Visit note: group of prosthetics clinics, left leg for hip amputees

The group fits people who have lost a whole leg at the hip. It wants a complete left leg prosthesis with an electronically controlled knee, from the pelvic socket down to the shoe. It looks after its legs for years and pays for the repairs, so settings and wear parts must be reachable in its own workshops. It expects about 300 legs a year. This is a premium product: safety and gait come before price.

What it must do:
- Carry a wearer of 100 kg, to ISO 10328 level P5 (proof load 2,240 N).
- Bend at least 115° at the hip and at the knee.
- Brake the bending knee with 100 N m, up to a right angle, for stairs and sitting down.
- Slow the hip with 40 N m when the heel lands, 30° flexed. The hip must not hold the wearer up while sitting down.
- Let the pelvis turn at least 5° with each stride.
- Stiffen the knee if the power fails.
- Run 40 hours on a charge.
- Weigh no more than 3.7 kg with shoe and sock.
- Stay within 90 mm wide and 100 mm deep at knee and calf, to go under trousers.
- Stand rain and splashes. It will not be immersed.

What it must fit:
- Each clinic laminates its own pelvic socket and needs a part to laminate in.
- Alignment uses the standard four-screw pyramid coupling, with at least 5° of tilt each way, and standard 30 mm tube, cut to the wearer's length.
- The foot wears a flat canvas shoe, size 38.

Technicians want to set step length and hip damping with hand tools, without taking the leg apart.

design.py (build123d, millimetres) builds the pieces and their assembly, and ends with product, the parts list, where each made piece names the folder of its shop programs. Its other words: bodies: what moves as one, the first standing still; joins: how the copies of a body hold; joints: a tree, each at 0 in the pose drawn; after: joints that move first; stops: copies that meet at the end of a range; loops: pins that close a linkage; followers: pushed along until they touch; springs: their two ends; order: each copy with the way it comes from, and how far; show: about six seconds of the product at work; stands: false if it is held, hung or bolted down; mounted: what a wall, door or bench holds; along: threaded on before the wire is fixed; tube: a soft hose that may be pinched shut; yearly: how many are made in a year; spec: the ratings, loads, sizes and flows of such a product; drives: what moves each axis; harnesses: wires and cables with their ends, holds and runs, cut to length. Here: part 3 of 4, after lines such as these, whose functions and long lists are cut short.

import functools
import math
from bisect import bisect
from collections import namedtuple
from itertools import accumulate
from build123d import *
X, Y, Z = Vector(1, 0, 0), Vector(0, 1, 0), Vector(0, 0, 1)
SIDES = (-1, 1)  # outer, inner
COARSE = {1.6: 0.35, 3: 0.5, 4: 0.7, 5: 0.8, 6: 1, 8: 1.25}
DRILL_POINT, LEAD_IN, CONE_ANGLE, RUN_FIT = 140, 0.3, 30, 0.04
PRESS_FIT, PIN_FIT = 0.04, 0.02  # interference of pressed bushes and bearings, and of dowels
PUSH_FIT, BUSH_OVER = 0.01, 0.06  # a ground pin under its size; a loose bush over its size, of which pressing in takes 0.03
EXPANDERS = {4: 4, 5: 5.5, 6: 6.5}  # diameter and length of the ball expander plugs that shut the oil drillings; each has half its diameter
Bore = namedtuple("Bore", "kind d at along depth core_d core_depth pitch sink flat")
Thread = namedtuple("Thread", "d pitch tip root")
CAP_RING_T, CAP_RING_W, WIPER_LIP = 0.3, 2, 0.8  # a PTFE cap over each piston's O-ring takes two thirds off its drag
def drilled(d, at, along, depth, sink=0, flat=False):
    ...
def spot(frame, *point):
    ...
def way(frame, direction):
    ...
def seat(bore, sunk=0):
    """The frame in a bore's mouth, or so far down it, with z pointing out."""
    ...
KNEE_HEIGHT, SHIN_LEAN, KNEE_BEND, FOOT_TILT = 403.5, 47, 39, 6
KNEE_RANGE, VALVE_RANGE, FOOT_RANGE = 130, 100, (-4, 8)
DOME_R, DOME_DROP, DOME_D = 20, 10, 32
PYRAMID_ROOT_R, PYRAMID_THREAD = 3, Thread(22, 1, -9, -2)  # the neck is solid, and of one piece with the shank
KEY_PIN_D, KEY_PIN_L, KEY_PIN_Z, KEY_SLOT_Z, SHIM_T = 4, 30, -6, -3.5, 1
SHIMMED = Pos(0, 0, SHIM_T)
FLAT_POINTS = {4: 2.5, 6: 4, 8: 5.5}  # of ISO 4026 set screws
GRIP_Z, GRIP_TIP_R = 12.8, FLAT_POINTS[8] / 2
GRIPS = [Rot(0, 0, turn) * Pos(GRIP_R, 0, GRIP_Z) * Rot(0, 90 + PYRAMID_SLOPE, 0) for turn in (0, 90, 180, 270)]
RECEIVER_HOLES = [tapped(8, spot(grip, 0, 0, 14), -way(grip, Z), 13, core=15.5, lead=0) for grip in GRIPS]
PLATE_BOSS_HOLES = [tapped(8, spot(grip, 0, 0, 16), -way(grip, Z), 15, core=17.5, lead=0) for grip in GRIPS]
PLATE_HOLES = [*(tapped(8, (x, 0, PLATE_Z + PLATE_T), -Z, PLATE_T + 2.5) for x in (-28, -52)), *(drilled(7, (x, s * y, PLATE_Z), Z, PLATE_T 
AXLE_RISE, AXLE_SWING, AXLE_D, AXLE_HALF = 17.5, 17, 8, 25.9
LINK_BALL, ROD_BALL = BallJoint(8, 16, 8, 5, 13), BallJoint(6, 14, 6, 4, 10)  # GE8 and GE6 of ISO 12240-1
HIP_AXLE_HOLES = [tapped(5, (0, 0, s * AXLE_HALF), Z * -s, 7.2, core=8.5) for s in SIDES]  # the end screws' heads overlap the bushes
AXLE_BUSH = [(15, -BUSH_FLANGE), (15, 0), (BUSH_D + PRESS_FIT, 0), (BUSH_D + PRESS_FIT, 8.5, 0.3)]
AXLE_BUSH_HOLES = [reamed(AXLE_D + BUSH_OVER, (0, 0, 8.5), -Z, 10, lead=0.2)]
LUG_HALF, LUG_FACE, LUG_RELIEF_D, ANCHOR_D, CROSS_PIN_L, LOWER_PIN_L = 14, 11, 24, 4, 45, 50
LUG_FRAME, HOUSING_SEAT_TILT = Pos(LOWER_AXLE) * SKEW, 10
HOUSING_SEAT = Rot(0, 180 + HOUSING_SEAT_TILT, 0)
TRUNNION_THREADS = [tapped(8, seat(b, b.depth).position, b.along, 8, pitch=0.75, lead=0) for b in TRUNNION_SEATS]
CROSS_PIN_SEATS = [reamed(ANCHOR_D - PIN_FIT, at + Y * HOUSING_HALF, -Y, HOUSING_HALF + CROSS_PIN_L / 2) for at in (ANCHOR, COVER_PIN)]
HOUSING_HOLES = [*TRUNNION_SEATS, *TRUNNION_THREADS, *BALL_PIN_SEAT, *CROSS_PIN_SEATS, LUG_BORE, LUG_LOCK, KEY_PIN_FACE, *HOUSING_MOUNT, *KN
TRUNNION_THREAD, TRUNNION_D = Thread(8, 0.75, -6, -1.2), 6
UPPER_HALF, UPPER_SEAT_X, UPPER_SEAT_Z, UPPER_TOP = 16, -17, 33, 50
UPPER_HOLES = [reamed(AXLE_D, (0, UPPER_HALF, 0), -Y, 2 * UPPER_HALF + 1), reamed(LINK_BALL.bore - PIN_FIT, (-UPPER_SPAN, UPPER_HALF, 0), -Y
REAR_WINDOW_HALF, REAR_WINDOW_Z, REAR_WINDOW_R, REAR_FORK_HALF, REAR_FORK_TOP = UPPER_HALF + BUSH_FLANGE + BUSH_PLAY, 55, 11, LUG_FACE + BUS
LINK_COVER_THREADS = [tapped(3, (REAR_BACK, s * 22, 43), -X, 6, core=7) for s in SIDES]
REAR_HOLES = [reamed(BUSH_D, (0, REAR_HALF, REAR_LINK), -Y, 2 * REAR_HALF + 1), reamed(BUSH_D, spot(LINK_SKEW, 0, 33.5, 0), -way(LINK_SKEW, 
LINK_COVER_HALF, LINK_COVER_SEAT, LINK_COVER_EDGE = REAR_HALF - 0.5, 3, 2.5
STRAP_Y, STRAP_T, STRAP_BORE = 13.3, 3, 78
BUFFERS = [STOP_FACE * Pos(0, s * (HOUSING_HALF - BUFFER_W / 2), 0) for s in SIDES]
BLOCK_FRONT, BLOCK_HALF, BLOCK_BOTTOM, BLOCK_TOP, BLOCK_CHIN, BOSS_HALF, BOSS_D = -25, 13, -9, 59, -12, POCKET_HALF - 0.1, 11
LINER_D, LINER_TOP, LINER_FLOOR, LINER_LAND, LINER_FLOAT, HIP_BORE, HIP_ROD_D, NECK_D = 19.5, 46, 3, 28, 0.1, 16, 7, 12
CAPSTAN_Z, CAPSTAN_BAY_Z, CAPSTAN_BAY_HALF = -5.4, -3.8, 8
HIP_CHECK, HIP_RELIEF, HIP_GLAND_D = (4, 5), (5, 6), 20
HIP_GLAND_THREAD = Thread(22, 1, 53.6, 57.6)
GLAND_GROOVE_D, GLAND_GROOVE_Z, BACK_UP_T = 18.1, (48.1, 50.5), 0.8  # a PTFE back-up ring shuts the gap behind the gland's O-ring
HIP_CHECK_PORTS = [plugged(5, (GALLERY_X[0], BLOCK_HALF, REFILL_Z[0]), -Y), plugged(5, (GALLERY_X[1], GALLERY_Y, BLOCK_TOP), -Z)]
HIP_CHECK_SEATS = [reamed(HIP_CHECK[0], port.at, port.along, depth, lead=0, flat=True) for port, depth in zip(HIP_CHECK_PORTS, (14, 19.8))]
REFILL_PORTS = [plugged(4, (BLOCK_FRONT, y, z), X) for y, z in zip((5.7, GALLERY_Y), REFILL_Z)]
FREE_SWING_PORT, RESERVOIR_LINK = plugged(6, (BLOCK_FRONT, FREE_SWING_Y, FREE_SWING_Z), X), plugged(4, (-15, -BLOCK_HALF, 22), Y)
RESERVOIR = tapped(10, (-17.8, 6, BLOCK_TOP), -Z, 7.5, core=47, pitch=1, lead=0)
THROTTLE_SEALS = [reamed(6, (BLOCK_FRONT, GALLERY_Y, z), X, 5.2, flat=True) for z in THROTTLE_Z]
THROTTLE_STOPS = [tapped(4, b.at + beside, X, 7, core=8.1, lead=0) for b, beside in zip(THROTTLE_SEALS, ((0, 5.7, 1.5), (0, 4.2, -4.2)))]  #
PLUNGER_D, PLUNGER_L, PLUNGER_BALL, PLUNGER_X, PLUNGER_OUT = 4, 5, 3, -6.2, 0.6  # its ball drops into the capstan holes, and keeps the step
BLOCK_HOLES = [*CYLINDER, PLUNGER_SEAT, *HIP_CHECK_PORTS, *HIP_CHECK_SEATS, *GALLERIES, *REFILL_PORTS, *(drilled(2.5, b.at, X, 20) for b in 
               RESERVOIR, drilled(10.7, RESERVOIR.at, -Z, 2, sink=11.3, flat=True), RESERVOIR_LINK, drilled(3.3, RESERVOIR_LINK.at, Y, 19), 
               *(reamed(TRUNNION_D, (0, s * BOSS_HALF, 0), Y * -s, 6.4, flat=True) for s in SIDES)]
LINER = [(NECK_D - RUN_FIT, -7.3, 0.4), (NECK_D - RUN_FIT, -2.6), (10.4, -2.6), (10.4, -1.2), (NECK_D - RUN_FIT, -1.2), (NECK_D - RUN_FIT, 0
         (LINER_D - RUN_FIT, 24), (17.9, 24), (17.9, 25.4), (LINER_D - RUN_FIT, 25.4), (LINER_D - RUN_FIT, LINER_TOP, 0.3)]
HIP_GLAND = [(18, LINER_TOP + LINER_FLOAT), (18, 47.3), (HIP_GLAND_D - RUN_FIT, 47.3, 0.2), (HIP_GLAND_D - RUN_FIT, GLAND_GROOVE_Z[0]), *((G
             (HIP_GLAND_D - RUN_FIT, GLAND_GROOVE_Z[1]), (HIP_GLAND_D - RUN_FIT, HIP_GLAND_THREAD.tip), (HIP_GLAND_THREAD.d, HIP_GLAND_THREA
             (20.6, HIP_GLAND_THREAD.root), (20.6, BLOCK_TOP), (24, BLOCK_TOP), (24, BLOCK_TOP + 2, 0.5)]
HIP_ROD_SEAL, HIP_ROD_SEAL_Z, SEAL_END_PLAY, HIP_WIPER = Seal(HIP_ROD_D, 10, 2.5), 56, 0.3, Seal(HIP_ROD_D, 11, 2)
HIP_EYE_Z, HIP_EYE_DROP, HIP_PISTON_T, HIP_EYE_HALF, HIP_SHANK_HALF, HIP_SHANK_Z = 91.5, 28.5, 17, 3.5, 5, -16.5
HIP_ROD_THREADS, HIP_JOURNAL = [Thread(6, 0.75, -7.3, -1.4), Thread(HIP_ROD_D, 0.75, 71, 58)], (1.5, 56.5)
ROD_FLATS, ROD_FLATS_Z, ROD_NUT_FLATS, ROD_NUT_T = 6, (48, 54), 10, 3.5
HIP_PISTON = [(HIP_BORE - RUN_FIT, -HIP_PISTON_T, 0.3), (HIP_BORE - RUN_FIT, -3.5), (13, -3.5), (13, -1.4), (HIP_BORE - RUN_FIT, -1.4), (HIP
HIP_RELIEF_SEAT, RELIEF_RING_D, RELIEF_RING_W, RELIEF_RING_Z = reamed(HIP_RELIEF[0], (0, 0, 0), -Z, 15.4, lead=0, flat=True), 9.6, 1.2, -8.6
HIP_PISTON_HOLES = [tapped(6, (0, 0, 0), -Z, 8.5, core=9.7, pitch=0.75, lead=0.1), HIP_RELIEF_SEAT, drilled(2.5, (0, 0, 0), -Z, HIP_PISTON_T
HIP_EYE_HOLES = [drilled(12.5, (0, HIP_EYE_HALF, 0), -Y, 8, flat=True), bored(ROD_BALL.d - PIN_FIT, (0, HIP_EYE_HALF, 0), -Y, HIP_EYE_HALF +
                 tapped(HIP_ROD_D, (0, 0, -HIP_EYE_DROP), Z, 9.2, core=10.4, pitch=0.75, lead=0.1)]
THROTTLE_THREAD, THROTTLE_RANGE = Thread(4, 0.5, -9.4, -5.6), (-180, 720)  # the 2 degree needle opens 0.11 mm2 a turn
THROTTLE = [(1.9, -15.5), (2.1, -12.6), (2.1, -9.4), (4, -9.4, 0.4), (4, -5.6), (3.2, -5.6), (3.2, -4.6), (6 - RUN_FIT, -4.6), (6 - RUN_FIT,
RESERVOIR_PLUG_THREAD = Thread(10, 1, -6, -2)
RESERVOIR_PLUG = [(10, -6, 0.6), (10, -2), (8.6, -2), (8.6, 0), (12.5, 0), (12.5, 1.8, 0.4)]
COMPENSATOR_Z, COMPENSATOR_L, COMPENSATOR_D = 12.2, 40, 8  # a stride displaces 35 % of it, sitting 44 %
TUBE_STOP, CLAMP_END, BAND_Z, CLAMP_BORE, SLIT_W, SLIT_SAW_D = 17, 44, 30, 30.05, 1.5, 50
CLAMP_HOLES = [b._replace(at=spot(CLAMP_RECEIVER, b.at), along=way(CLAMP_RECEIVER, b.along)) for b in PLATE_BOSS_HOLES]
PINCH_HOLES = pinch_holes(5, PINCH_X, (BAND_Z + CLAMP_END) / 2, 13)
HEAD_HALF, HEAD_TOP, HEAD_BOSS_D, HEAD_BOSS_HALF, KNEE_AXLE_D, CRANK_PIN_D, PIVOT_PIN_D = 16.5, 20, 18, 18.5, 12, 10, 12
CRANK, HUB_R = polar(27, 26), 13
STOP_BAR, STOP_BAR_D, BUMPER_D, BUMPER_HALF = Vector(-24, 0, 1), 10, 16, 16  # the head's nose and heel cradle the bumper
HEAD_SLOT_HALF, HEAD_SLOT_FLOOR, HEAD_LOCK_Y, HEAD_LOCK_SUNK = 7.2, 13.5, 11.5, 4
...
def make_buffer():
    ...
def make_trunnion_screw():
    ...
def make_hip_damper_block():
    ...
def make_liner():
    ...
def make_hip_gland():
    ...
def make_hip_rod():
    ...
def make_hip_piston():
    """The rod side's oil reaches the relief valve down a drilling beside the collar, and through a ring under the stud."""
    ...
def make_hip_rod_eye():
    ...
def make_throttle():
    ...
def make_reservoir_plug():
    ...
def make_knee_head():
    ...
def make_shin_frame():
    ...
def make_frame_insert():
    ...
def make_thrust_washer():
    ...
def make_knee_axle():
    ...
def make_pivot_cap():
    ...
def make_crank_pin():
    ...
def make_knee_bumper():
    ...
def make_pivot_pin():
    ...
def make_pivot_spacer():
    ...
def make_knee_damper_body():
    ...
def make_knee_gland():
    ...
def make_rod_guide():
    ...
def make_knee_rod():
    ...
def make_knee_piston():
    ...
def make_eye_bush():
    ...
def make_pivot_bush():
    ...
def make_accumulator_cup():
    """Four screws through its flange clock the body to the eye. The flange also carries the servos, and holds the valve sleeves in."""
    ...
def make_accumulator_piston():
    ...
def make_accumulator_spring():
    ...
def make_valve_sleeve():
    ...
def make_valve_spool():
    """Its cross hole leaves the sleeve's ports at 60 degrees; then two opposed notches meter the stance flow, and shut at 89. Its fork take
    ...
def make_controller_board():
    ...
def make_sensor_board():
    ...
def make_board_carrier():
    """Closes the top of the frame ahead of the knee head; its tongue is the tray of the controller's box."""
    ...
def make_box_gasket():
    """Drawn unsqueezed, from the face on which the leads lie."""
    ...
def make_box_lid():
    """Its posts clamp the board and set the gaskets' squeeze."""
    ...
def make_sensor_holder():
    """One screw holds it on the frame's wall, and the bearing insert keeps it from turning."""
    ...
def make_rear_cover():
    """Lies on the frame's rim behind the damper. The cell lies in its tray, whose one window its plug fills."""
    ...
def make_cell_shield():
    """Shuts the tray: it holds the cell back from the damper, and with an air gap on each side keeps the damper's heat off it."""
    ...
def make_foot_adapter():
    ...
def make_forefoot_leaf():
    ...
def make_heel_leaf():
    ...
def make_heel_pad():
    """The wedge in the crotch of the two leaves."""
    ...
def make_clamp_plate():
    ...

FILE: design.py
def foot_room(wall=0, toe_ribs=tuple((s * TOE_RIB_Y, s * (TOE_RIB_Y + SHELL_WALL)) for s in SIDES)):
    """The inside of the shell: a lip snaps over the heel leaf's tip, and ribs hold the toe from above, from ahead and from both sides."""
    room, toe, top = LEAF_ROOM - wall, LEAF_FRAMES[-1], -LEAF_T[-1]
    rib = outline([(room, 10, 0), (room, top - room, 0), (-TOE_POCKET, top - room - 0.5, 0), (-TOE_POCKET - 15 - wall, -40, 0), (40, -40, 0), (40, 10, 0)])
    with BuildPart() as last:
        add(foot_body(CANVAS + SHELL_WALL + wall))
        pocket(-LIP_REACH - wall, 20, 40, room, LEAF_ROOM + SHELL_WALL + wall, at=HEEL_FRAMES[-1])
        for y0, y1 in toe_ribs:
            extrude(toe * (Plane.XZ.offset(-y0) * rib), y1 - y0, dir=Y, mode=Mode.SUBTRACT)
        for s in SIDES:
            edge = s * (LEAF_W / 2 + room)
            column(outline([(0, edge, 0), (-TOE_R - TOE_POCKET, edge, 0), (-TOE_R - 2 * TOE_POCKET, edge + s * 15, 0), (0, edge + s * 15, 0)]), top - wall, top + SHELL_WALL + wall, Mode.SUBTRACT, toe)
    return last.part


def make_foot_shell():
    with BuildPart() as shell:
        add(foot_body(CANVAS))
        slab(outline(SHELL_MOUTH), 60, mode=Mode.SUBTRACT)
        add(foot_room(), mode=Mode.SUBTRACT)
    return shell.part


# ---- Bought parts
def sock_body(wall):
    """It lines the shell and bunches over the ankle."""
    with BuildPart() as sock:
        add(foot_room(wall, [(-50, 50)]))
        pocket(-200, 70, 50, SOCK_INSTEP - wall, 0)
        add(body(SOCK, wall, at=DOWNWARD))
    return sock.part


def make_sock():
    with BuildPart() as sock:
        add(sock_body(0))
        add(sock_body(SOCK_T), mode=Mode.SUBTRACT)
    return sock.part


def make_shoe():
    crown = lambda x, y: max((hit[0] for hit in foot_body().find_intersection_points(Axis((x, y, 0), -Z))), key=lambda p: p.Z)
    with BuildPart() as shoe:
        add(foot_body())
        slab(outline(SHOE_MOUTH), 60, mode=Mode.SUBTRACT)
        add(body(SOLE, **SOLE_ENDS))
        for x in LACE_X:
            lace = Edge.make_three_point_arc(crown(x, -LACE_HALF) - Z * LACE_D, crown(x, 0) + Z, crown(x, LACE_HALF) - Z * LACE_D)
            sweep(Face(Wire.make_circle(LACE_D / 2, Plane(lace @ 0, z_dir=lace % 0))), lace)
        with Locations(*[Pos(crown(LACE_X[-1], 0) + Z * 3) * Rot(0, 0, s * 48) * Rot(0, 8, 0) * Pos(-12, 0, 0) * Rot(s * 35, 0, 0) for s in SIDES]):
            Torus(11, LACE_D / 2 - 0.3)
        add(foot_body(CANVAS), mode=Mode.SUBTRACT)
    return shoe.part


def plain_ring(outside, inside, length):
    with BuildPart() as ring:
        with BuildSketch():
            Circle(outside / 2)
            Circle(inside / 2, mode=Mode.SUBTRACT)
        extrude(amount=length)
    return ring.part


def screw(d, length, head=(), key=0, point=0):
    """A screw whose head is a turned outline above its shank, with a hexagon socket."""
    top = head[-1][1] if head else 0
    with BuildPart() as piece:
        turn([(d, -length, point or min(0.12 * d, 0.6)), *(head or [(d, 0)])])
        with BuildSketch(Plane.XY.offset(top)):
            RegularPolygon(key / 2, 6, major_radius=False)
        extrude(amount=-min(0.7 * key, 0.4 * length), mode=Mode.SUBTRACT)
    return piece.part


def set_screw(d, length):
    return screw(d, length, key=d / 2, point=(d - FLAT_POINTS[d]) / 2)


def cap_screw(d, length, head_d, key):
    return screw(d, length, [(d, 0), (head_d, 0), (head_d, d, 0.08 * d)], key)


def button_screw(d, length, head_d, key):
    return screw(d, length, [(d, 0), (head_d, 0), (head_d, 0.08 * d), (1.3 * key, 0.55 * d, 0, head_d / 2)], key)


def countersunk_screw(d, length, key):
    return screw(d, length, [(d, -0.62 * d), (2.24 * d, 0)], key)


def dowel(d, length):
    return turned_piece([(d, 0, 0.1 * d), (d, length, 0.1 * d)])


def heat_set_insert(length):
    return turned_piece([(4, -length), (4, 0)], [drilled(3, (0, 0, 0), -Z, length)])


def o_ring(bore, cord):
    with BuildPart() as ring:
        Torus((bore + cord) / 2, cord / 2)
    return ring.part


def cap_ring(bore):
    return plain_ring(bore, bore - 2 * CAP_RING_T, CAP_RING_W).moved(Pos(0, 0, -CAP_RING_W / 2))


def lip_seal(size):
    """A U-ring about its middle, with its lips unsqueezed and toward the oil."""
    inner, outer, half = size.rod / 2, size.d / 2, size.height / 2
    with BuildPart() as ring:
        spin([(inner - 0.15, -half), (inner + 0.4, -half), ((inner + outer) / 2, 0), (outer - 0.4, -half), (outer + 0.15, -half), (outer, 0), (outer, half), (inner, half), (inner, 0)])
    return ring.part


def wiper(size):
    """From the face of the gland: its body lies below, and its lip stands above."""
    inner, outer = size.rod / 2, size.d / 2 + PRESS_FIT
    with BuildPart() as ring:
        spin([(inner + 0.4, -size.height), (outer, -size.height), (outer, 0), (inner + 1, 0), (inner + 0.2, WIPER_LIP), (inner - 0.15, WIPER_LIP), (inner + 0.4, -0.4)])
    return ring.part


def make_tension_spring():
    """Drawn stretched between its pins."""
    pins = [(0, z, ANCHOR_D / 2) for z in (0, STRAP_L)]
    with BuildPart() as strap:
        column(belt(pins, STRAP_T), 0, STRAP_T)
        column(belt(pins), 0, STRAP_T, Mode.SUBTRACT)
    return strap.part


def make_plunger():
    return turned_piece([(PLUNGER_D, -PLUNGER_L), (PLUNGER_D, 0, 0.2)], [drilled(PLUNGER_BALL + RUN_FIT, (0, 0, 0), -Z, PLUNGER_BALL, flat=True)])


def make_plunger_ball():
    with BuildPart() as sphere:
        with Locations((0, 0, PLUNGER_OUT - PLUNGER_BALL / 2)):
            Sphere(PLUNGER_BALL / 2)
    return sphere.part


def make_rod_nut():
    with BuildPart() as nut:
        with BuildSketch():
            RegularPolygon(ROD_NUT_FLATS / 2, 6, major_radius=False, rotation=30)
            Circle(HIP_ROD_D / 2, mode=Mode.SUBTRACT)
        extrude(amount=ROD_NUT_T)
    return nut.part


def make_lock_nut():
    with BuildPart() as nut:
        with BuildSketch():
            RegularPolygon(5, 6, major_radius=False)
        extrude(amount=5.2)
        turn([(9.4, 5.2), (9.4, 7, 0.7)])
        Hole(3)
    return nut.part


def e_clip(size):
    with BuildPart() as clip:
        add(plain_ring(size.d, size.groove, size.t))
        pocket(0, size.d, 0.41 * size.groove, 0, size.t)
    return clip.part


def ball_race(size):
    with BuildPart() as race:
        Cylinder(size.d / 2, size.race)
        Sphere(size.sphere / 2 + 0.02, mode=Mode.SUBTRACT)
    return race.part


def ball(size):
    face, half = math.sqrt(size.sphere**2 - size.width**2) / 2, size.width / 2
    with BuildPart() as inner:
        spin([(size.bore / 2, -half), (face, -half), (face, half, size.sphere / 2), (size.bore / 2, half)])
    return inner.part


def valve_insert(d, length):
    """Its raised lands bite into the reamed seat."""
    land = d + 2 * PRESS_FIT
    return turned_piece([(land, 0, 0.15), (land, 2), (d - 0.4, 2), (d - 0.4, 3), (land, 3), (land, length)], [drilled(d / 2, (0, 0, 0), Z, length)])


def expander(d):
    """Drawn with its ball pressed in, which spreads the sleeve into the bore."""
    land, ball_d = d + 2 * PRESS_FIT, 0.75 * d
    with BuildPart() as plug:
        turn([(land, 0, 0.15), (land, EXPANDERS[d])])
        peg(ball_d - 0.2, (0, 0, EXPANDERS[d]), -Z, ball_d / 2, Mode.SUBTRACT)
        with Locations((0, 0, EXPANDERS[d] - ball_d / 2 - 0.2)):
            Sphere(ball_d / 2)
    return plug.part


def make_servo():
    with BuildPart() as servo:
        peg(SERVO_W, (0, 0, 0), -Z, SERVO_L)
        pocket(-SERVO_W, SERVO_W, SERVO_T / 2, -SERVO_L, 0, mode=Mode.INTERSECT)
        for z0, z1 in ((-SERVO_GEARS, 0), (-SERVO_L, 5 - SERVO_L)):
            column(oblong(-SERVO_W / 2, SERVO_W / 2, -SERVO_T / 2, SERVO_T / 2, 1), z0, z1)
        peg(4, (0, 0, 0), Z, 0.7)
        peg(SHAFT_D + RUN_FIT, (0, 0, 1), -Z, 7, Mode.SUBTRACT)
        for s in SIDES:
            peg(1.6, (s * SERVO_SCREW_X, 0, 0), -Z, 3, Mode.SUBTRACT)
    return servo.part


def make_servo_shaft():
    with BuildPart() as shaft:
        turn([(SHAFT_D, -6), (SHAFT_D, SHAFT_L, 0.2)])
        slab(oblong(-SHAFT_D, SHAFT_D, 2, SHAFT_L), SHAFT_FLAT, SHAFT_D, Mode.SUBTRACT)
    return shaft.part


def make_servo_boot():
    """Its inside is drawn at the size to which it would shrink."""
    with BuildPart() as boot:
        with BuildSketch():
            RectangleRounded(SERVO_W + 2 * BOOT_T, SERVO_T + 2 * BOOT_T, 1 + BOOT_T)
            RectangleRounded(SERVO_W - BOOT_GRIP, SERVO_T - BOOT_GRIP, 1, mode=Mode.SUBTRACT)
        extrude(amount=-BOOT_L)
    return boot.part


def make_potting():
    with BuildPart() as potting:
        peg(SHIN_BORE, (0, 0, -POTTING_LAP), Z, GAUGE_L + 2 * POTTING_LAP)
        Hole(SHIN_BORE / 2 - POTTING_T)
        add(plain_ring(SHIN_BORE, SHIN_BORE - 2 * GAUGE_T, GAUGE_L), mode=Mode.SUBTRACT)
    return potting.part


def make_cell():
    with BuildPart() as cell:
        column(oblong(-CELL_T / 2, CELL_T / 2, -CELL_W / 2, CELL_W / 2, 2), -CELL_L / 2, CELL_L / 2)
    return cell.part


# ---- Places of repeated parts
def grip_screws(at, length, tilt=Pos()):
    """The four set screws of a receiver, each run in until its tip meets the pyramid."""
    for grip in GRIPS:
        axis, face = way(grip, Z), way(tilt * grip, Z)
        gap = ((tilt * grip).position - grip.position).dot(face) + GRIP_TIP_R * axis.cross(face).length
        yield at * grip * Pos(0, 0, gap / axis.dot(face) + length)


def groove_z(steps, d):
    """The middle of the groove of that diameter in a turned outline."""
    return Pos(0, 0, sum(step[1] for step in steps if step[0] == d) / 2)


PYRAMIDS = [SOCKET_AT, HIP * HOUSING_SEAT * SHIMMED, KNEE * HEAD_SEAT * SHIMMED, FOOT]
PYRAMID_PINS = [at * Pos(0, -KEY_PIN_L / 2, KEY_PIN_Z) * ALONG_Y for at in PYRAMIDS]
PYRAMID_SCREWS = [place for at in PYRAMIDS[:3] for place in grip_screws(at, 12)]
ANKLE_SCREWS = list(grip_screws(ANKLE, 14, ANKLE_TILT))
PINCH_SCREWS, FRAME_PINCH_SCREW = [at * seat(PINCH_HOLES[1]) for at in (RING_AT, LOWER_CLAMP_AT)], SHIN * seat(FRAME_PINCH[1])
HIP_AXLES = [UPPER_AT, HIP * LUG_FRAME]
AXLE_BUSHES = [at * out * Pos(0, 0, half) for at, half in zip(HIP_AXLES, (REAR_WINDOW_HALF, REAR_FORK_HALF)) for out in OUTWARD]
AXLE_SCREWS = [at * out * Pos(0, 0, AXLE_HALF) for at in HIP_AXLES for out in OUTWARD]
LONG_BALL_SPACERS, BALL_SPACERS = ([at * out for at in BALLS[:2]] for out in OUTWARD)
ROD_SPACERS = [BALLS[2] * out for out in OUTWARD]

LOCK_SCREWS = [at * Pos((d - PUSH_FIT) / 2 + 4, y, 0) * Rot(0, 90, 0) for at, d, y in ((HIP_AXLES[0], AXLE_D, 0), (HIP_AXLES[1], AXLE_D, 0), (KNEE * Rot(0, 180, 0), KNEE_AXLE_D, HEAD_LOCK_Y), (KNEE * Pos(CRANK), CRANK_PIN_D, HEAD_LOCK_Y))]
TRUNNION_SCREWS = [HIP * seat(b) for b in TRUNNION_THREADS]
PLUNGER = BLOCK_AT * Pos(PLUNGER_X, 0, CAPSTAN_Z) * Rot(0, 90, 0)
THROTTLES = [BLOCK_AT * seat(b) for b in THROTTLE_SEALS]
THROTTLE_STOP_SCREWS = [BLOCK_AT * seat(b) for b in THROTTLE_STOPS]
CHECK_VALVES = [at * seat(b, b.depth) for at, b in (*((BLOCK_AT, b) for b in HIP_CHECK_SEATS), (DAMPER_AT, FILL_VALVE_SEAT))]
MAIN_CHECK_VALVE, KNEE_CHECK_VALVE, RELIEF_VALVE = [DAMPER_AT * seat(b, b.depth) for b in (MAIN_CHECK_SEAT, KNEE_CHECK_SEAT, RELIEF_SEAT)]
CROSS_PLUGS, SMALL_PLUGS, LARGE_PLUGS = ([at * seat(b, b.depth) for at, bores in zip((BLOCK_AT, DAMPER_AT), ports) for b in bores]
                                         for ports in (([*REFILL_PORTS, RESERVOIR_LINK], []), (HIP_CHECK_PORTS, CROSS_PORTS), ([FREE_SWING_PORT], [CHECK_PORT])))
VALVES = [at * Pos(0, 0, FLANGE_T) for at in SERVOS]
SERVO_SCREWS = [DAMPER_AT * Pos(b.at) for b in SERVO_SCREW_SEATS]
CUP_SCREWS = [DAMPER_AT * seat(b, -FLANGE_T) for b in CUP_THREADS]
LINK_COVER_SCREWS = [REAR_AT * seat(b, -LINK_COVER_SEAT) for b in LINK_COVER_THREADS]
COVER_SCREWS, COVER_INSERTS = ([SHIN * seat(b, sunk) for b in FRAME_SCREWS[:2]] for sunk in (0, FRAME_WALL + 1))
TRAY_SCREWS, TRAY_INSERTS = ([SHIN * seat(b, sunk) for b in FRAME_SCREWS[2:]] for sunk in (0, FRAME_WALL + 0.4))  # short, so that the tray's wall stays between them and the cell
BOARD_SCREWS = [SHIN * BOARD * Pos(x, y, BOX_SCREW_Z) for x, y in BOARD_HOLES]
LEAF_BOLTS = [FOOT * seat(b, -LEAF_T[0] - CLAMP_PLATE_T) for b in LEAF_THREADS]
HEEL_BOLTS = [FOOT * seat(b) for b in HEEL_HOLES]
HEEL_WASHERS, HEEL_NUTS = ([FOOT * seat(b, HEEL_T[0] + LEAF_T[2] + up) * Rot(180, 0, 0) for b in HEEL_HOLES] for up in (0, HEEL_WASHER[2]))

if __name__ == "__main__":
    pyramid, buffer, axle, bush, strap = make_pyramid(), make_buffer(), make_hip_axle(), turned_piece(AXLE_BUSH, AXLE_BUSH_HOLES), make_tension_spring()
    spacer, long_spacer, rod_spacer, trunnion, throttle = make_ball_spacer(), make_long_ball_spacer(), make_rod_spacer(), make_trunnion_screw(), make_throttle()
    insert, washer, cap, pivot_spacer = make_frame_insert(), make_thrust_washer(), make_pivot_cap(), make_pivot_spacer()
    sleeve, spool, servo, servo_shaft = make_valve_sleeve(), make_valve_spool(), make_servo(), make_servo_shaft()
    gasket, nut = make_box_gasket(), make_lock_nut()
    assembly = Compound(children=[
        SOCKET_AT * make_socket_plate(),  # Socket plate-1
        UPPER_AT * make_hip_upper_part(),  # Hip upper part-1
        *[at * pyramid for at in PYRAMIDS],  # Pyramid
        *[at * dowel(KEY_PIN_D, KEY_PIN_L) for at in PYRAMID_PINS],  # Pyramid pin
        *[at * SHIMMED.inverse() * plain_ring(DOME_D, PYRAMID_THREAD.d + 0.1, SHIM_T) for at in PYRAMIDS],  # Pyramid shim
        *[at * set_screw(8, 12) for at in PYRAMID_SCREWS],  # Pyramid screw
        REAR_AT * make_rear_link(),  # Rear link-1
        REAR_AT * make_link_cover(),  # Link cover-1
        *[at * button_screw(3, 8, 5.7, 2) for at in LINK_COVER_SCREWS],  # Link cover screw
        FRONT_AT * make_front_link(),  # Front link-1
        HIP * make_hip_housing(),  # Hip housing-1
        HIP * make_housing_cover(),  # Housing cover-1
        *[at * ALONG_Y * axle for at in HIP_AXLES],  # Hip axle
        *[at * bush for at in AXLE_BUSHES],  # Axle bush
        *[at * button_screw(5, 6, 9.5, 3) for at in AXLE_SCREWS],  # Axle screw
        *[at * set_screw(4, 4) for at in LOCK_SCREWS],  # Lock screw
        *[at * ALONG_Y * ball_race(LINK_BALL) for at in LINK_BALLS],  # Ball joint race
        *[at * ALONG_Y * ball(LINK_BALL) for at in LINK_BALLS],  # Ball joint ball
        BALLS[2] * ALONG_Y * ball_race(ROD_BALL),  # Rod joint race-1
        BALLS[2] * ALONG_Y * ball(ROD_BALL),  # Rod joint ball-1
        BALLS[0] * ALONG_Y * Pos(0, 0, -UPPER_HALF) * dowel(LINK_BALL.bore, 2 * UPPER_HALF),  # Upper ball pin-1
        *[at * spacer for at in BALL_SPACERS],  # Ball spacer
        *[at * long_spacer for at in LONG_BALL_SPACERS],  # Long ball spacer
        BALLS[1] * ALONG_Y * Pos(0, 0, -LOWER_PIN_L / 2) * dowel(LINK_BALL.bore, LOWER_PIN_L),  # Lower ball pin-1
        BALLS[2] * ALONG_Y * make_spring_pin(),  # Spring pin-1
        *[at * rod_spacer for at in ROD_SPACERS],  # Rod spacer
        *[STRAP_AT * Pos(0, y, 0) * Rot(90, 0, 0) * strap for y in (-STRAP_Y, STRAP_Y + STRAP_T)],  # Tension spring
        *[HIP * seat(b, b.depth) * dowel(ANCHOR_D, CROSS_PIN_L) for b in CROSS_PIN_SEATS],  # Cross pin
        *[HIP * at * buffer for at in BUFFERS],  # Buffer
        *[at * trunnion for at in TRUNNION_SCREWS],  # Trunnion screw
        BLOCK_AT * make_hip_damper_block(),  # Hip damper block-1
        BLOCK_AT * make_liner(),  # Liner-1
        BLOCK_AT * groove_z(LINER, 10.4) * o_ring(10.2, 1),  # Neck seal-1
        BLOCK_AT * groove_z(LINER, 17.9) * o_ring(17.8, 1),  # Liner seal-1
        PLUNGER * make_plunger(),  # Liner detent-1
        PLUNGER * make_plunger_ball(),  # Detent ball-1
        BLOCK_AT * make_hip_gland(),  # Hip gland-1
        BLOCK_AT * groove_z(HIP_GLAND, GLAND_GROOVE_D) * Pos(0, 0, -BACK_UP_T / 2) * o_ring(18, 1.2),  # Hip gland seal-1
        BLOCK_AT * Pos(0, 0, GLAND_GROOVE_Z[1] - BACK_UP_T) * plain_ring(HIP_GLAND_D, GLAND_GROOVE_D, BACK_UP_T),  # Hip back-up ring-1
        BLOCK_AT * Pos(0, 0, HIP_ROD_SEAL_Z) * lip_seal(HIP_ROD_SEAL),  # Hip rod seal-1
        BLOCK_AT * Pos(0, 0, HIP_GLAND[-1][1]) * wiper(HIP_WIPER),  # Hip wiper-1
        HIP_ROD_AT * make_hip_rod(),  # Hip rod-1
        HIP_ROD_AT * make_hip_piston(),  # Hip piston-1
        HIP_ROD_AT * groove_z(HIP_PISTON, 13) * o_ring(12.8, 1.5),  # Hip piston seal-1
        HIP_ROD_AT * groove_z(HIP_PISTON, 13) * cap_ring(HIP_BORE),  # Hip cap ring-1
        HIP_ROD_AT * seat(HIP_RELIEF_SEAT, HIP_RELIEF_SEAT.depth) * valve_insert(*HIP_RELIEF),  # Hip relief valve-1
        HIP_EYE_AT * Pos(0, 0, -HIP_EYE_DROP - ROD_NUT_T) * make_rod_nut(),  # Rod nut-1
        HIP_EYE_AT * make_hip_rod_eye(),  # Hip rod eye-1
        *[at * throttle for at in THROTTLES],  # Throttle
        *[at * groove_z(THROTTLE, 4.4) * o_ring(4.2, 1) for at in THROTTLES],  # Valve seal
        *[at * button_screw(4, 6, 7.6, 2.5) for at in THROTTLE_STOP_SCREWS],  # Throttle stop screw
        BLOCK_AT * seat(RESERVOIR, BLOCK_TOP - COMPENSATOR_Z) * dowel(COMPENSATOR_D, COMPENSATOR_L),  # Compensator-1
        BLOCK_AT * seat(RESERVOIR) * make_reservoir_plug(),  # Reservoir plug-1
        BLOCK_AT * seat(RESERVOIR) * groove_z(RESERVOIR_PLUG, 8.6) * o_ring(8.5, 1.3),  # Reservoir seal-1
        *[at * valve_insert(*HIP_CHECK) for at in CHECK_VALVES],  # Check valve
        MAIN_CHECK_VALVE * valve_insert(*MAIN_CHECK),  # Main check valve-1
        KNEE_CHECK_VALVE * valve_insert(*KNEE_CHECK),  # Knee check valve-1
        RELIEF_VALVE * valve_insert(*RELIEF),  # Relief valve-1
        *[at * expander(6) for at in LARGE_PLUGS],  # Large plug
        *[at * expander(5) for at in SMALL_PLUGS],  # Small plug
        UPPER_CLAMP_AT * make_upper_clamp(),  # Upper clamp-1
        RING_AT * make_clamp_ring(),  # Clamp ring-1
        LOWER_CLAMP_AT * Pos(0, 0, TUBE_STOP) * make_thigh_tube(),  # Thigh tube-1
        LOWER_CLAMP_AT * make_lower_clamp(),  # Lower clamp-1
        *[at * cap_screw(5, 16, 8.5, 4) for at in PINCH_SCREWS],  # Pinch screw
        FRAME_PINCH_SCREW * cap_screw(6, 20, 10, 5),  # Frame pinch screw-1
        KNEE * make_knee_head(),  # Knee head-1
        KNEE * ALONG_Y * make_knee_axle(),  # Knee axle-1
        *[KNEE * out * Pos(0, 0, KNEE_AXLE_HALF) * cap for out in OUTWARD],  # Pivot cap
        KNEE * Pos(CRANK) * ALONG_Y * make_crank_pin(),  # Crank pin-1
        KNEE * Pos(CRANK) * ALONG_Y * Pos(0, 0, HEAD_HALF + CLIP_PLAY) * Rot(0, 0, 180) * e_clip(CRANK_CLIP),  # Crank clip-1
        KNEE * ALONG_Y * Pos(0, 0, HEAD_HALF) * plain_ring(24, 18.1, 1.5),  # Angle magnet-1
        SHIN * make_shin_frame(),  # Shin frame-1
        *[SHIN * out * insert for out in OUTWARD],  # Frame insert
        *[SHIN * out * Pos(0, 0, INSERT_START + 0.2) * plain_ring(NEEDLE_D, KNEE_AXLE_D + 0.03, NEEDLE_L) for out in OUTWARD],  # Needle bearing
        *[SHIN * out * Pos(0, 0, HEAD_BOSS_HALF + 0.05) * washer for out in OUTWARD],  # Thrust washer
        SHIN * Pos(STOP_BAR) * ALONG_Y * Pos(0, 0, -35) * dowel(STOP_BAR_D, 70),  # Stop bar-1
        SHIN * Pos(STOP_BAR) * ALONG_Y * make_knee_bumper(),  # Knee bumper-1
        DAMPER_AT * ALONG_Y * make_pivot_pin(),  # Pivot pin-1
        DAMPER_AT * ALONG_Y * Pos(0, 0, PIVOT_BOSS_HALF + CLIP_PLAY) * e_clip(PIVOT_CLIP),  # Pivot clip-1
        *[DAMPER_AT * out * pivot_spacer for out in OUTWARD],  # Pivot spacer
        DAMPER_AT * make_knee_damper_body(),  # Knee damper body-1
        DAMPER_AT * make_knee_gland(),  # Knee gland-1
        DAMPER_AT * groove_z(KNEE_GLAND, 25.6) * o_ring(25.5, 1.5),  # Knee gland seal-1
        DAMPER_AT * make_rod_guide(),  # Rod guide-1
        DAMPER_AT * Pos(0, 0, (GUIDE_TOP + KNEE_SEAL_TOP) / 2) * lip_seal(KNEE_ROD_SEAL),  # Knee rod seal-1
        DAMPER_AT * Pos(0, 0, KNEE_GLAND_Z[1]) * wiper(KNEE_WIPER),  # Knee wiper-1
        KNEE_ROD_AT * make_knee_rod(),  # Knee rod-1
        KNEE_ROD_AT * make_knee_piston(),  # Knee piston-1
        KNEE_ROD_AT * groove_z(KNEE_PISTON, 22) * o_ring(21.8, 1.5),  # Knee piston seal-1
        KNEE_ROD_AT * groove_z(KNEE_PISTON, 22) * cap_ring(KNEE_BORE),  # Knee cap ring-1
        KNEE_EYE_AT * ALONG_Y * make_eye_bush(),  # Eye bush-1
        DAMPER_AT * ALONG_Y * make_pivot_bush(),  # Pivot bush-1
        DAMPER_AT * make_accumulator_cup(),  # Accumulator cup-1
        DAMPER_AT * groove_z(CUP, 19.9) * o_ring(19.8, 1),  # Cup seal-1
        DAMPER_AT * Pos(0, 0, TANK_PISTON_Z) * make_accumulator_piston(),  # Accumulator piston-1
        DAMPER_AT * Pos(0, 0, TANK_PISTON_Z) * groove_z(TANK_PISTON, 15.4) * o_ring(15.2, 1.5),  # Accumulator seal-1
        DAMPER_AT * Pos(0, 0, CUP_FLOOR) * make_accumulator_spring(),  # Accumulator spring-1
        DAMPER_AT * seat(FILL_PORT) * plain_ring(*FILL_SEAL),  # Filler seal-1
        DAMPER_AT * seat(FILL_PORT, -FILL_SEAL[2]) * button_screw(5, 5, 9.5, 3),  # Filler plug-1
        DAMPER_AT * seat(TANK_PORT) * set_screw(TANK_PORT.d, TANK_PLUG_L),  # Tank plug-1
        DAMPER_AT * seat(PROBE_SEAT, PROBE_SEAT.depth) * dowel(PROBE_D, PROBE_L),  # Damper thermistor-1
        *[at * expander(4) for at in CROSS_PLUGS],  # Cross plug
        *[at * cap_screw(3, 10, 5.5, 2.5) for at in CUP_SCREWS],  # Cup screw
        *[at * servo for at in SERVOS],  # Valve servo
        *[at * servo_shaft for at in SERVOS],  # Servo shaft
        *[at * make_servo_boot() for at in SERVOS],  # Servo boot
        *[at * cap_screw(1.6, 6, 3, 1.5) for at in SERVO_SCREWS],  # Servo screw
        *[at * sleeve for at in VALVES],  # Valve sleeve
        *[at * groove_z(VALVE_SLEEVE, 8.4) * o_ring(8.2, 1) for at in VALVES],  # Sleeve seal
        *[at * groove_z(VALVE_SLEEVE, 9.4) * o_ring(9.2, 1) for at in VALVES],  # Sleeve foot seal
        *[at * spool for at in VALVES],  # Valve spool
        *[at * groove_z(SPOOL, 4.4) * o_ring(4.2, 1) for at in VALVES],  # Valve seal
        SHIN * make_board_carrier(),  # Board carrier-1
        SHIN * BOARD * make_controller_board(),  # Controller board-1
        SHIN * SENSOR * make_sensor_board(),  # Sensor board-1
        SHIN * make_sensor_holder(),  # Sensor holder-1
        SHIN * seat(SENSOR_SCREW, SENSOR_SCREW.at.Y - FRAME_FLAT) * heat_set_insert(3),  # Sensor insert-1
        SHIN * seat(SENSOR_SCREW) * countersunk_screw(3, 14, 2),  # Sensor screw-1
        *[SHIN * BOARD * Pos(0, 0, LEAD_Z) * Rot(flip, 0, 0) * gasket for flip in (0, 180)],  # Box gasket
        SHIN * BOARD * make_box_lid(),  # Box lid-1
        *[at * Pos(0, 0, -WASHER_SQUEEZED) * plain_ring(*SEALING_WASHER) for at in BOARD_SCREWS],  # Sealing washer
        *[at * screw(2.2, BOARD_SCREW_L, [(2.2, 0), (4.2, 0), (4.2, 1.8, 0.7)], 1.5) for at in BOARD_SCREWS],  # Board screw
        SHIN * make_rear_cover(),  # Rear cover-1
        SHIN * CELL * make_cell(),  # Battery-1
        SHIN * CELL * make_cell_shield(),  # Cell shield-1
        SHIN * PORT * Pos(0, 0, -PORT_L) * dowel(PORT_D, PORT_L),  # Charging port-1
        *[at * heat_set_insert(4) for at in COVER_INSERTS],  # Cover insert
        *[at * countersunk_screw(3, 8, 2) for at in COVER_SCREWS],  # Cover screw
        *[at * heat_set_insert(3) for at in TRAY_INSERTS],  # Tray insert
        *[at * countersunk_screw(3, 6, 2) for at in TRAY_SCREWS],  # Tray screw
        ANKLE * make_shin_adapter(),  # Shin adapter-1
        ANKLE * Pos(0, 0, GAUGE_Z) * plain_ring(SHIN_BORE - 0.1, SHIN_BORE - 2 * GAUGE_T, GAUGE_L),  # Strain gauges-1
        ANKLE * Pos(0, 0, GAUGE_Z) * make_potting(),  # Gauge potting-1
        ANKLE * make_tube_bung(),  # Tube bung-1
        *[at * set_screw(8, 14) for at in ANKLE_SCREWS],  # Ankle screw
        FOOT * make_foot_adapter(),  # Foot adapter-1
        FOOT * make_forefoot_leaf(),  # Forefoot leaf-1
        FOOT * Pos(LEAF_X + LEAF_T[0], 0, LEAF_BOLT_Z) * Rot(0, 90, 0) * make_clamp_plate(),  # Clamp plate-1
        *[at * button_screw(8, 25, 14, 5) for at in LEAF_BOLTS],  # Leaf bolt
        FOOT * make_heel_leaf(),  # Heel leaf-1
        FOOT * make_heel_pad(),  # Heel pad-1
        *[at * screw(6, HEEL_BOLT_L, HEEL_BOLT_HEAD, 4) for at in HEEL_BOLTS],  # Heel bolt
        *[at * plain_ring(*HEEL_WASHER) for at in HEEL_WASHERS],  # Heel washer
        *[at * nut for at in HEEL_NUTS],  # Heel nut
        FOOT * make_foot_shell(),  # Foot shell-1
        FOOT * make_sock(),  # Sock-1
        FOOT * make_shoe(),  # Shoe-1
    ])


# ---- The product
def named(piece, *numbers):
    return [f"{piece}-{n}" for n in numbers]


def each(pieces, *numbers):
    return [copy for piece in pieces.split(", ") for copy in named(piece, *numbers or (1,))]


def made(name, material, finish, *features):
    threads = [{"male": True, "d": f.d, "pitch": f.pitch, "from": [0, 0, f.root], "to": [0, 0, f.tip]} for f in features if isinstance(f, Thread)]
    threads += [{"male": False, "d": f.d, "pitch": f.pitch, "from": f.at, "to": f.at + f.along * f.depth} for f in features if isinstance(f, Bore) and f.pitch]
    return name, {"folder": name.lower().replace(" ", "_"), "material": material, "finish": finish, **({"threads": threads} if threads else {})}


def bought(name, sold_as, **more):
    return name, {"bought": sold_as, **more}

def hinge(name, on, moves, at, axis=Y, **more):
    return {"name": name, "type": "hinge", "on": on, "moves": moves, "at": at.position, "axis": way(at, axis), **more}


def put(copies, at=None, direction=Z, travel=40, **more):
    return {"put": [copies] if isinstance(copies, str) else copies, **({"from": way(at, direction), "travel": travel} if at else {}), **more}


def fit(piece, places, *numbers, travel=25):
    """Each copy goes in along its own axis."""
    return [put(f"{piece}-{n}", places[n - 1], Z, travel) for n in numbers or range(1, len(places) + 1)]


def fitted_pyramid(n):
    return [*fit("Pyramid shim", PYRAMIDS, n), *fit("Pyramid", PYRAMIDS, n), *fit("Pyramid pin", PYRAMID_PINS, n, travel=45)]


def both(piece, at, travel=30, outward=1):
    return [put(f"{piece}-{n}", at, Y * s * outward, travel) for n, s in enumerate(SIDES, 1)]


def stretched_on(*copies):
    # Closed elastic rings and eyes are stretched over their seats or folded into their grooves
    return [{"put": [copy], "in_place": "opened"} for copy in copies]


def socket(ref, board="Controller board-1", **more):
    return {"board": board, "ref": ref, **more}


def lead(copy, by, at, out, row, **more):
    return {"on": copy, "by": by, "at": at.position, "out": way(at, out), "row": way(at, row), **more}


def taped(point, along):
    return {"by": "tape", "on": "Shin frame-1", "at": spot(SHIN, point), "along": way(SHIN, Vector(along).normalized()), "after": "@box"}


def gasket_way(x, y):
    return spot(SHIN * BOARD, x, y, LEAD_Z)


def in_shin(*points):
    return [spot(SHIN, p) for p in points]


def wires(start, end, size, nets, colours, amps=0.01):
    return [[net, f"{start}.{pin}", f"{end}.{pin}", f"{size} {colour}", amps] for pin, (net, colour) in enumerate(zip(nets.split(), colours.split()), 1)]


def servo_ends(n, ref):
    return {"servo": lead(f"Valve servo-{n}", "JST SH 5", SERVOS[n - 1] * Pos(-SERVO_W / 2, 0, 3 - SERVO_L), -X, Y, keyed="each lead lies on the side of its own servo"), "board": socket(ref)}


def servo_wires(valve):
    return wires("servo", "board", "AWG30 silicone", f"M{valve}1 M{valve}2 GND VALVE_{valve} +3V3", "brown orange black white red", 0.2)


def knee_at(angle):
    """The knee's angle, and where the oil that its rod displaces puts the accumulator's piston."""
    drawn_out = (spot(Rot(0, KNEE_BEND + angle, 0), CRANK) - DAMPER_PIVOT).length - (KNEE_EYE_AT.position - DAMPER_AT.position).length
    return {"knee": angle, "accumulator": round(drawn_out * (KNEE_ROD_D / CUP_BORE) ** 2, 1)}


def group(name, *steps):
    return {"group": name, "steps": list(steps)}


ALLOY, TITANIUM, BRONZE, STAINLESS, HARD, ACETAL = "aluminium 7075-T6", "titanium grade 5", "phosphor bronze", "stainless steel 303", "stainless steel 420", "acetal (POM)"
CARBON = dict(material="carbon fibre epoxy laminate", finish="#1b1b1d plastic")
POLISHED, GRAPHITE, BLACK = "stainless steel", "#45434a anodised", "#161616 anodised"
KNEE_TRAVEL, KNEE_PLUGS = [-KNEE_BEND, KNEE_RANGE - KNEE_BEND], range(3, len(SMALL_PLUGS) + 1)
SERVO_NAME = "N20 gear motor 100:1, high-power winding, 3.3 V 0.9 A at stall, with position sensor and socket"
BALL_JOINT, ROD_JOINT = "spherical plain bearing GE8C, 8 x 16 x 8", "spherical plain bearing GE6C, 6 x 14 x 6"
GAUGE_PLUG = ANKLE * Pos(-8, 0, GAUGE_Z)  # it is mated outside the frame, and then lies in the tube
GAUGE_WIRES = "AWG30 PTFE", "GND MOMENT_N MOMENT_P LOAD_N LOAD_P +3V3", "black green white blue yellow red"
PROBE = lead("Damper thermistor-1", "lead", DAMPER_AT * Pos(PROBE_SEAT.at + X * (PROBE_SEAT.depth - PROBE_L)), -X, Y)

product = {
    "name": "Hip-disarticulation leg prosthesis with microprocessor knee",
    "yearly": 300,
    "pieces": dict([
        made("Socket plate", ALLOY, "aluminium", *PLATE_BOSS_HOLES, *PLATE_HOLES),
        made("Pyramid", "alloy steel 42CrMo4", "nickel", PYRAMID_THREAD),
        made("Hip upper part", ALLOY, "aluminium", *UPPER_HOLES),
        made("Rear link", ALLOY, "aluminium", *REAR_HOLES),
        made("Link cover", "PA12", "#55564f plastic"),
        made("Front link", ALLOY, "aluminium"),
        made("Hip housing", ALLOY, "aluminium", *HOUSING_HOLES),
        made("Housing cover", "PA12", "#55564f plastic"),
        made("Hip axle", HARD, POLISHED, *HIP_AXLE_HOLES),
        made("Rod spacer", STAINLESS, POLISHED),
        made("Ball spacer", STAINLESS, POLISHED),
        made("Spring pin", HARD, POLISHED),
        made("Buffer", "TPU", "#d9731a rubber"),
        made("Trunnion screw", HARD, POLISHED, TRUNNION_THREAD),
        made("Hip damper block", ALLOY, GRAPHITE, *BLOCK_HOLES),
        made("Liner", STAINLESS, POLISHED),
        made("Hip gland", BRONZE, "bronze", HIP_GLAND_THREAD),
        made("Hip rod", "alloy steel 42CrMo4", "chrome", *HIP_ROD_THREADS),
        made("Hip piston", BRONZE, "bronze", *HIP_PISTON_HOLES),
        made("Hip rod eye", "alloy steel 42CrMo4", "nickel", *HIP_EYE_HOLES),
        made("Throttle", STAINLESS, POLISHED, THROTTLE_THREAD),
        made("Reservoir plug", STAINLESS, POLISHED, RESERVOIR_PLUG_THREAD),
        made("Upper clamp", TITANIUM, "titanium", *CLAMP_HOLES),
        made("Clamp ring", ALLOY, BLACK, *PINCH_HOLES),
        made("Thigh tube", ALLOY, "aluminium"),
        made("Lower clamp", TITANIUM, "titanium", *CLAMP_HOLES, *PINCH_HOLES),
        made("Knee head", ALLOY, "aluminium", *HEAD_HOLES),
        made("Knee axle", "bearing steel 100Cr6", "chrome", *KNEE_AXLE_HOLES),
        made("Pivot cap", ALLOY, "#a4a8a6 anodised", CAP_THREAD),
        made("Crank pin", HARD, POLISHED),
        made("Shin frame", "aluminium A356", "#34332f paint", *FRAME_PINCH),
        made("Frame insert", ALLOY, BLACK),
        made("Thrust washer", ACETAL, "black plastic"),
        made("Knee bumper", "TPU", "black rubber"),
        made("Pivot pin", HARD, "blackened steel"),
        made("Pivot spacer", ACETAL, "black plastic"),
        made("Knee damper body", ALLOY, "aluminium", *BODY_HOLES),
        made("Knee gland", ALLOY, "aluminium", KNEE_GLAND_THREAD),
        made("Rod guide", BRONZE, "bronze"),
        made("Knee rod", "alloy steel 42CrMo4", "chrome", KNEE_ROD_THREAD),
        made("Knee piston", BRONZE, "bronze", *KNEE_PISTON_HOLES),
        made("Eye bush", BRONZE, "bronze"),
        made("Pivot bush", BRONZE, "bronze"),
        made("Accumulator cup", ALLOY, "aluminium"),
        made("Accumulator piston", ACETAL, "white plastic"),
        made("Accumulator spring", "spring steel", "steel"),
        made("Valve sleeve", HARD, POLISHED),
        made("Valve spool", HARD, POLISHED),
        made("Board carrier", "PA12", "#3a3b40 plastic"),
        made("Controller board", "FR4", "green plastic"),
        made("Sensor board", "FR4", "green plastic"),
        made("Rear cover", "PA12", "#b4b5bd plastic"),
        made("Cell shield", "PA12", "#b4b5bd plastic"),
        made("Shin adapter", HARD, POLISHED, *RECEIVER_HOLES),
        made("Tube bung", "TPU", "black rubber"),
        made("Foot adapter", ALLOY, "aluminium", *ADAPTER_MOUNT, *LEAF_THREADS),
        made("Heel pad", "foam", "grey rubber"),
        made("Clamp plate", ALLOY, "aluminium"),
        made("Foot shell", "TPU", "#e9e7e4 plastic"),
        made("Box lid", "PA12", "#3a3b40 plastic"),
        made("Box gasket", "foam", "black rubber"),
        made("Sensor holder", "PA12", "#3a3b40 plastic"),
        made("Long ball spacer", STAINLESS, POLISHED),
        bought("Forefoot leaf", "carbon forefoot spring of a prosthetic foot, size 25, for 100 kg", grams=175, **CARBON),
        bought("Heel leaf", "carbon heel spring of a prosthetic foot, size 25, for 100 kg", grams=43, **CARBON),
        bought("Tension spring", f"square-section ring {STRAP_BORE} x {STRAP_T} x {STRAP_T}, polyurethane 90 Shore A", material="TPU", finish="black rubber", grams=2.7),
        bought("Axle bush", "flanged dry bush 8 x 10 x 9.5 of ISO 3547, bronze-backed, PTFE-lined", material=BRONZE, finish="bronze", grams=2.9),
        bought("Pyramid shim", "stainless shim ring 22 x 32 of DIN 988, 0.5 to 1.5 thick to suit", material="stainless spring steel 301", finish=POLISHED, grams=3.3),
        bought("Pyramid screw", "ISO4026 M8x12"),
        bought("Ankle screw", "ISO4026 M8x14"),
        bought("Pinch screw", "ISO4762 M5x16"),
        bought("Frame pinch screw", "ISO4762 M6x20"),
        bought("Lock screw", "ISO4026 M4x4"),
        bought("Axle screw", "ISO7380 M5x6"),
        bought("Throttle stop screw", "ISO7380 M4x6"),
        bought("Link cover screw", "ISO7380 M3x8"),
        *[bought(f"{size} plug", f"ball expander plug {d} x {EXPANDERS[d]}, 450 bar", material=STAINLESS, finish=POLISHED, grams=grams) for size, d, grams in (("Large", 6, 1.2), ("Small", 5, 0.7), ("Cross", 4, 0.3))],
        bought("Filler plug", "ISO7380 M5x5"),
        bought("Tank plug", "ISO4026 M6x5"),
        bought("Filler seal", "bonded seal M5, 9 x 5.1 x 1, steel with an NBR lip", material="steel", finish="zinc steel", grams=0.3),
        bought("Cup screw", "ISO4762 M3x10"),
        bought("Servo screw", "ISO4762 M1.6x6"),
        bought("Board screw", f"TAPPING 2.2x{BOARD_SCREW_L}"),
        bought("Sealing washer", "EPDM sealing washer 4.2 x 2.2 x 0.5", material="rubber EPDM", finish="black rubber", grams=0.01),
        bought("Cover screw", "ISO10642 M3x8", finish="blackened steel"),
        bought("Cover insert", "INSERT M3x4"),
        bought("Tray screw", "ISO10642 M3x6", finish="blackened steel"),
        bought("Tray insert", "INSERT M3x3"),
        bought("Sensor screw", "ISO10642 M3x14", finish="blackened steel"),
        bought("Sensor insert", "INSERT M3x3"),
        bought("Leaf bolt", "ISO7380 M8x25"),
        bought("Heel bolt", "flanged button-head screw M6 x 25 of ISO 7380-2, class 10.9", material="steel", finish="zinc steel", grams=7,
               threads=[{"male": True, "d": 6, "pitch": COARSE[6], "from": [0, 0, 0], "to": [0, 0, -HEEL_BOLT_L]}]),
        bought("Heel washer", "large washer 6.4 x 18 x 1.6 of ISO 7093", material="stainless steel 304", finish=POLISHED, grams=2.8),
        bought("Rod nut", "thin hexagon nut M7 x 0.75, 10 across flats", material="steel", finish="nickel", grams=1.3,
               threads=[{"male": False, "d": HIP_ROD_D, "pitch": HIP_ROD_THREADS[1].pitch, "from": [0, 0, 0], "to": [0, 0, ROD_NUT_T]}]),
        bought("Heel nut", "ISO7040 M6"),
        bought("Pyramid pin", "hardened stainless dowel pin 4 m6 x 30", material=HARD, finish=POLISHED, grams=2.9),
        bought("Upper ball pin", "hardened stainless dowel pin 8 m6 x 32", material=HARD, finish=POLISHED, grams=12.3),
        bought("Lower ball pin", "hardened stainless dowel pin 8 m6 x 50", material=HARD, finish=POLISHED, grams=19),
        bought("Cross pin", "ISO2338 4x45"),
        bought("Stop bar", "hardened stainless dowel pin 10 m6 x 70", material=HARD, finish="blackened steel", grams=42),
        bought("Crank clip", "DIN6799 8"),
        bought("Pivot clip", "DIN6799 9"),
        # All O-rings are NBR of 90 Shore A, which bears 400 bar across these gaps of 0.04.
        bought("Neck seal", "ORING 10.2x1"),
        bought("Liner seal", "ORING 17.8x1"),
        bought("Hip gland seal", "ORING 18x1.2"),
        bought("Hip piston seal", "ORING 12.8x1.5"),
        bought("Reservoir seal", "ORING 8.5x1.3"),
        bought("Valve seal", "ORING 4.2x1"),
        bought("Sleeve seal", "ORING 8.2x1"),
        bought("Sleeve foot seal", "ORING 9.2x1"),
        bought("Knee gland seal", "ORING 25.5x1.5"),
        bought("Knee piston seal", "ORING 21.8x1.5"),
        bought("Cup seal", "ORING 19.8x1"),
        bought("Accumulator seal", "ORING 15.2x1.5"),
        *[piece for damper, bore, seal, scraper in (("Hip", HIP_BORE, HIP_ROD_SEAL, HIP_WIPER), ("Knee", KNEE_BORE, KNEE_ROD_SEAL, KNEE_WIPER)) for piece in (
            bought(f"{damper} rod seal", "polyurethane U-ring {} x {} x {}, 400 bar".format(*seal), material="TPU", finish="blue rubber", grams=0.2),
            bought(f"{damper} wiper", "press-in polyurethane rod wiper {} x {} x {}".format(*scraper), material="TPU", finish="black rubber", grams=0.2),
            bought(f"{damper} cap ring", f"PTFE cap ring for a piston of {bore}", material="PTFE", finish="#3f8f8a plastic", grams=0.1, flexible=True))],
        bought("Hip back-up ring", f"PTFE back-up ring {GLAND_GROOVE_D} x {HIP_GLAND_D} x {BACK_UP_T}, scarf-cut", material="PTFE", finish="white plastic", grams=0.1, flexible=True),
        bought("Ball joint race", BALL_JOINT, material="steel", finish="steel", grams=3.2),
        bought("Ball joint ball", BALL_JOINT, material="steel", finish="chrome", grams=4.1),
        bought("Rod joint race", ROD_JOINT, material="steel", finish="steel", grams=2.4),
        bought("Rod joint ball", ROD_JOINT, material="steel", finish="chrome", grams=1.9),
        bought("Needle bearing", "drawn-cup needle bearing HK1214.2RS, 12 x 16 x 14, greased, sealed on both sides", material="steel", finish="steel", grams=8),
        bought("Check valve", "press-in ball check valve insert 4 mm, 280 bar", material=STAINLESS, finish=POLISHED, grams=0.3),
        bought("Knee check valve", "press-in ball check valve insert 5 mm, 280 bar", material=STAINLESS, finish=POLISHED, grams=0.6),
        bought("Main check valve", "press-in high-flow check valve insert 8 mm, 280 bar, 4 L/min at 0.8 bar", material=STAINLESS, finish=POLISHED, grams=1.7),
        bought("Relief valve", "press-in relief valve insert 6 mm, opens at 210 bar", material=STAINLESS, finish=POLISHED, grams=1.2),
        bought("Hip relief valve", "press-in relief valve insert 5 mm, opens at 250 bar", material=STAINLESS, finish=POLISHED, grams=0.7),
        *[bought(name, "press-in ball spring plunger 4 x 5, 6 N", material=STAINLESS, finish=POLISHED, grams=grams) for name, grams in (("Liner detent", 0.3), ("Detent ball", 0.1))],
        bought("Compensator", "closed-cell NBR sponge cord 8 mm", material="foam", finish="black rubber", grams=0.8),
        bought("Angle magnet", "diametric ring magnet 24 x 18 x 1.5", material="NdFeB", finish="nickel", grams=2.2),
        bought("Valve servo", SERVO_NAME, material="steel", finish="steel", grams=11,
               threads=[{"male": False, "d": 1.6, "pitch": COARSE[1.6], "from": [s * SERVO_SCREW_X, 0, 0], "to": [s * SERVO_SCREW_X, 0, -3]} for s in SIDES]),
        bought("Servo shaft", SERVO_NAME, material="steel", finish="steel", grams=0.8),
        bought("Servo boot", "adhesive-lined elastomer heat-shrink sleeve, 24 long", material="rubber CR", finish="black rubber", grams=0.5),
        bought("Damper thermistor", "epoxy-coated NTC thermistor 10k, 2.5 x 8, with leads", material="epoxy", finish="black plastic", grams=0.1),
        bought("Battery", "lithium-ion cell 803250, 3.7 V 1500 mAh, with potted protection circuit, thermistor and socket", material="lithium cell", finish="blue plastic", grams=29),
        bought("Charging port", "magnetic charging socket 8 mm, 2 pole, 5 V 1 A, IP67", material="PA6", finish="nickel", grams=1.5),
        bought("Strain gauges", "foil strain gauge rosette, two 1000 ohm full bridges, with leads", material="PET", finish="#b8742a plastic", grams=2),
        bought("Gauge potting", "waterproof two-part potting for strain gauges", material="silicone", finish="black rubber", grams=3),
        bought("Sock", "prosthetic foot sock, polyethylene fibre", material="fabric", finish="#9aa3a0 fabric", grams=20),
        bought("Shoe", "canvas sneaker, size 38", material="rubber", finish="#e6ccd0 fabric", grams=230, prop=True),  # canvas on a rubber sole
    ]),
    "bodies": {
        "pelvis": each("Socket plate, Hip upper part, Pyramid, Pyramid shim, Pyramid pin, Hip axle, Lock screw, Ball joint ball, Ball spacer, Long ball spacer, Upper ball pin") + named("Axle screw", 1, 2) + named("Pyramid screw", 1, 2, 3, 4),
        "rear link": each("Rear link, Link cover") + named("Link cover screw", 1, 2) + named("Axle bush", 1, 2, 3, 4),
        "thigh": each("Hip housing, Housing cover, Lower ball pin, Upper clamp, Clamp ring, Thigh tube, Lower clamp, Knee head, Knee axle, Crank pin, Crank clip, Angle magnet") + each("Hip axle, Ball joint ball, Ball spacer, Long ball spacer", 2)
                 + each("Buffer, Cross pin, Trunnion screw, Tension spring, Pinch screw, Pivot cap", 1, 2) + named("Axle screw", 3, 4)
                 + each("Pyramid, Pyramid shim, Pyramid pin", 2, 3) + named("Lock screw", 2, 3, 4) + named("Pyramid screw", *range(5, 13)),
        "front link": each("Front link, Spring pin, Rod joint ball") + each("Ball joint race, Rod spacer", 1, 2),
        "hip damper": each("Hip damper block, Hip gland, Hip gland seal, Hip back-up ring, Hip rod seal, Hip wiper, Liner detent, Compensator, Reservoir plug, Reservoir seal, Large plug")
                      + each("Small plug, Check valve, Throttle stop screw", 1, 2) + named("Cross plug", 1, 2, 3),
        "liner": each("Liner, Liner seal, Neck seal"),
        "detent": ["Detent ball-1"],
        "flexion throttle": each("Throttle, Valve seal", 1),
        "extension throttle": each("Throttle, Valve seal", 2),
        "hip rod": each("Hip rod, Hip piston, Hip piston seal, Hip cap ring, Hip relief valve, Rod nut, Hip rod eye, Rod joint race"),
        "shin": each("Shin frame, Frame pinch screw, Stop bar, Knee bumper, Pivot pin, Pivot clip, Board carrier, Controller board, Box lid, Sensor board, Sensor holder, Sensor insert, Sensor screw")
                + each("Rear cover, Battery, Cell shield, Charging port, Shin adapter, Strain gauges, Gauge potting, Tube bung, Foot adapter, Clamp plate") + each("Pyramid, Pyramid shim, Pyramid pin", 4)
                + each("Frame insert, Needle bearing, Thrust washer, Pivot spacer, Box gasket, Cover insert, Cover screw, Tray insert, Tray screw, Leaf bolt", 1, 2) + each("Board screw, Sealing washer, Ankle screw", 1, 2, 3, 4),
        "knee damper": each("Knee damper body, Knee gland, Knee gland seal, Rod guide, Knee rod seal, Knee wiper, Accumulator cup, Pivot bush, Cup seal, Accumulator spring")
                       + each("Filler plug, Filler seal, Tank plug, Relief valve, Main check valve, Knee check valve, Damper thermistor") + ["Large plug-2", "Check valve-3"]
                       + each("Valve servo, Servo boot, Valve sleeve, Sleeve seal, Sleeve foot seal", 1, 2) + each("Servo screw, Cup screw", 1, 2, 3, 4) + named("Small plug", *KNEE_PLUGS),
        "accumulator": each("Accumulator piston, Accumulator seal"),
        "knee rod": each("Knee rod, Knee piston, Knee piston seal, Knee cap ring, Eye bush"),
        "flexion valve": each("Valve spool, Servo shaft", 1) + ["Valve seal-3"],
        "extension valve": each("Valve spool, Servo shaft", 2) + ["Valve seal-4"],
        "foot": each("Forefoot leaf, Heel leaf, Heel pad, Sock, Foot shell, Shoe") + each("Heel bolt, Heel washer, Heel nut", 1, 2),
    },
    "joins": [
        *[[copy, f"{host}-1", "press"] for host, copies in {
            "Hip upper part": ["Upper ball pin-1"], "Rear link": named("Axle bush", 1, 2, 3, 4), "Front link": named("Ball joint race", 1, 2) + ["Spring pin-1"], "Hip rod eye": ["Rod joint race-1"],
            "Hip housing": named("Cross pin", 1, 2) + ["Lower ball pin-1"], "Hip damper block": each("Check valve, Small plug", 1, 2) + named("Cross plug", 1, 2, 3) + each("Large plug, Liner detent"),
            "Hip piston": ["Hip relief valve-1"], "Hip gland": ["Hip wiper-1"], "Knee gland": each("Rod guide, Knee wiper"),
            "Knee damper body": each("Main check valve, Knee check valve, Relief valve") + named("Small plug", *KNEE_PLUGS) + ["Large plug-2", "Check valve-3"],
            "Knee rod": ["Eye bush-1"], "Accumulator cup": ["Pivot bush-1"], "Shin frame": ["Stop bar-1"], "Stop bar": ["Knee bumper-1"],
        }.items() for copy in copies],
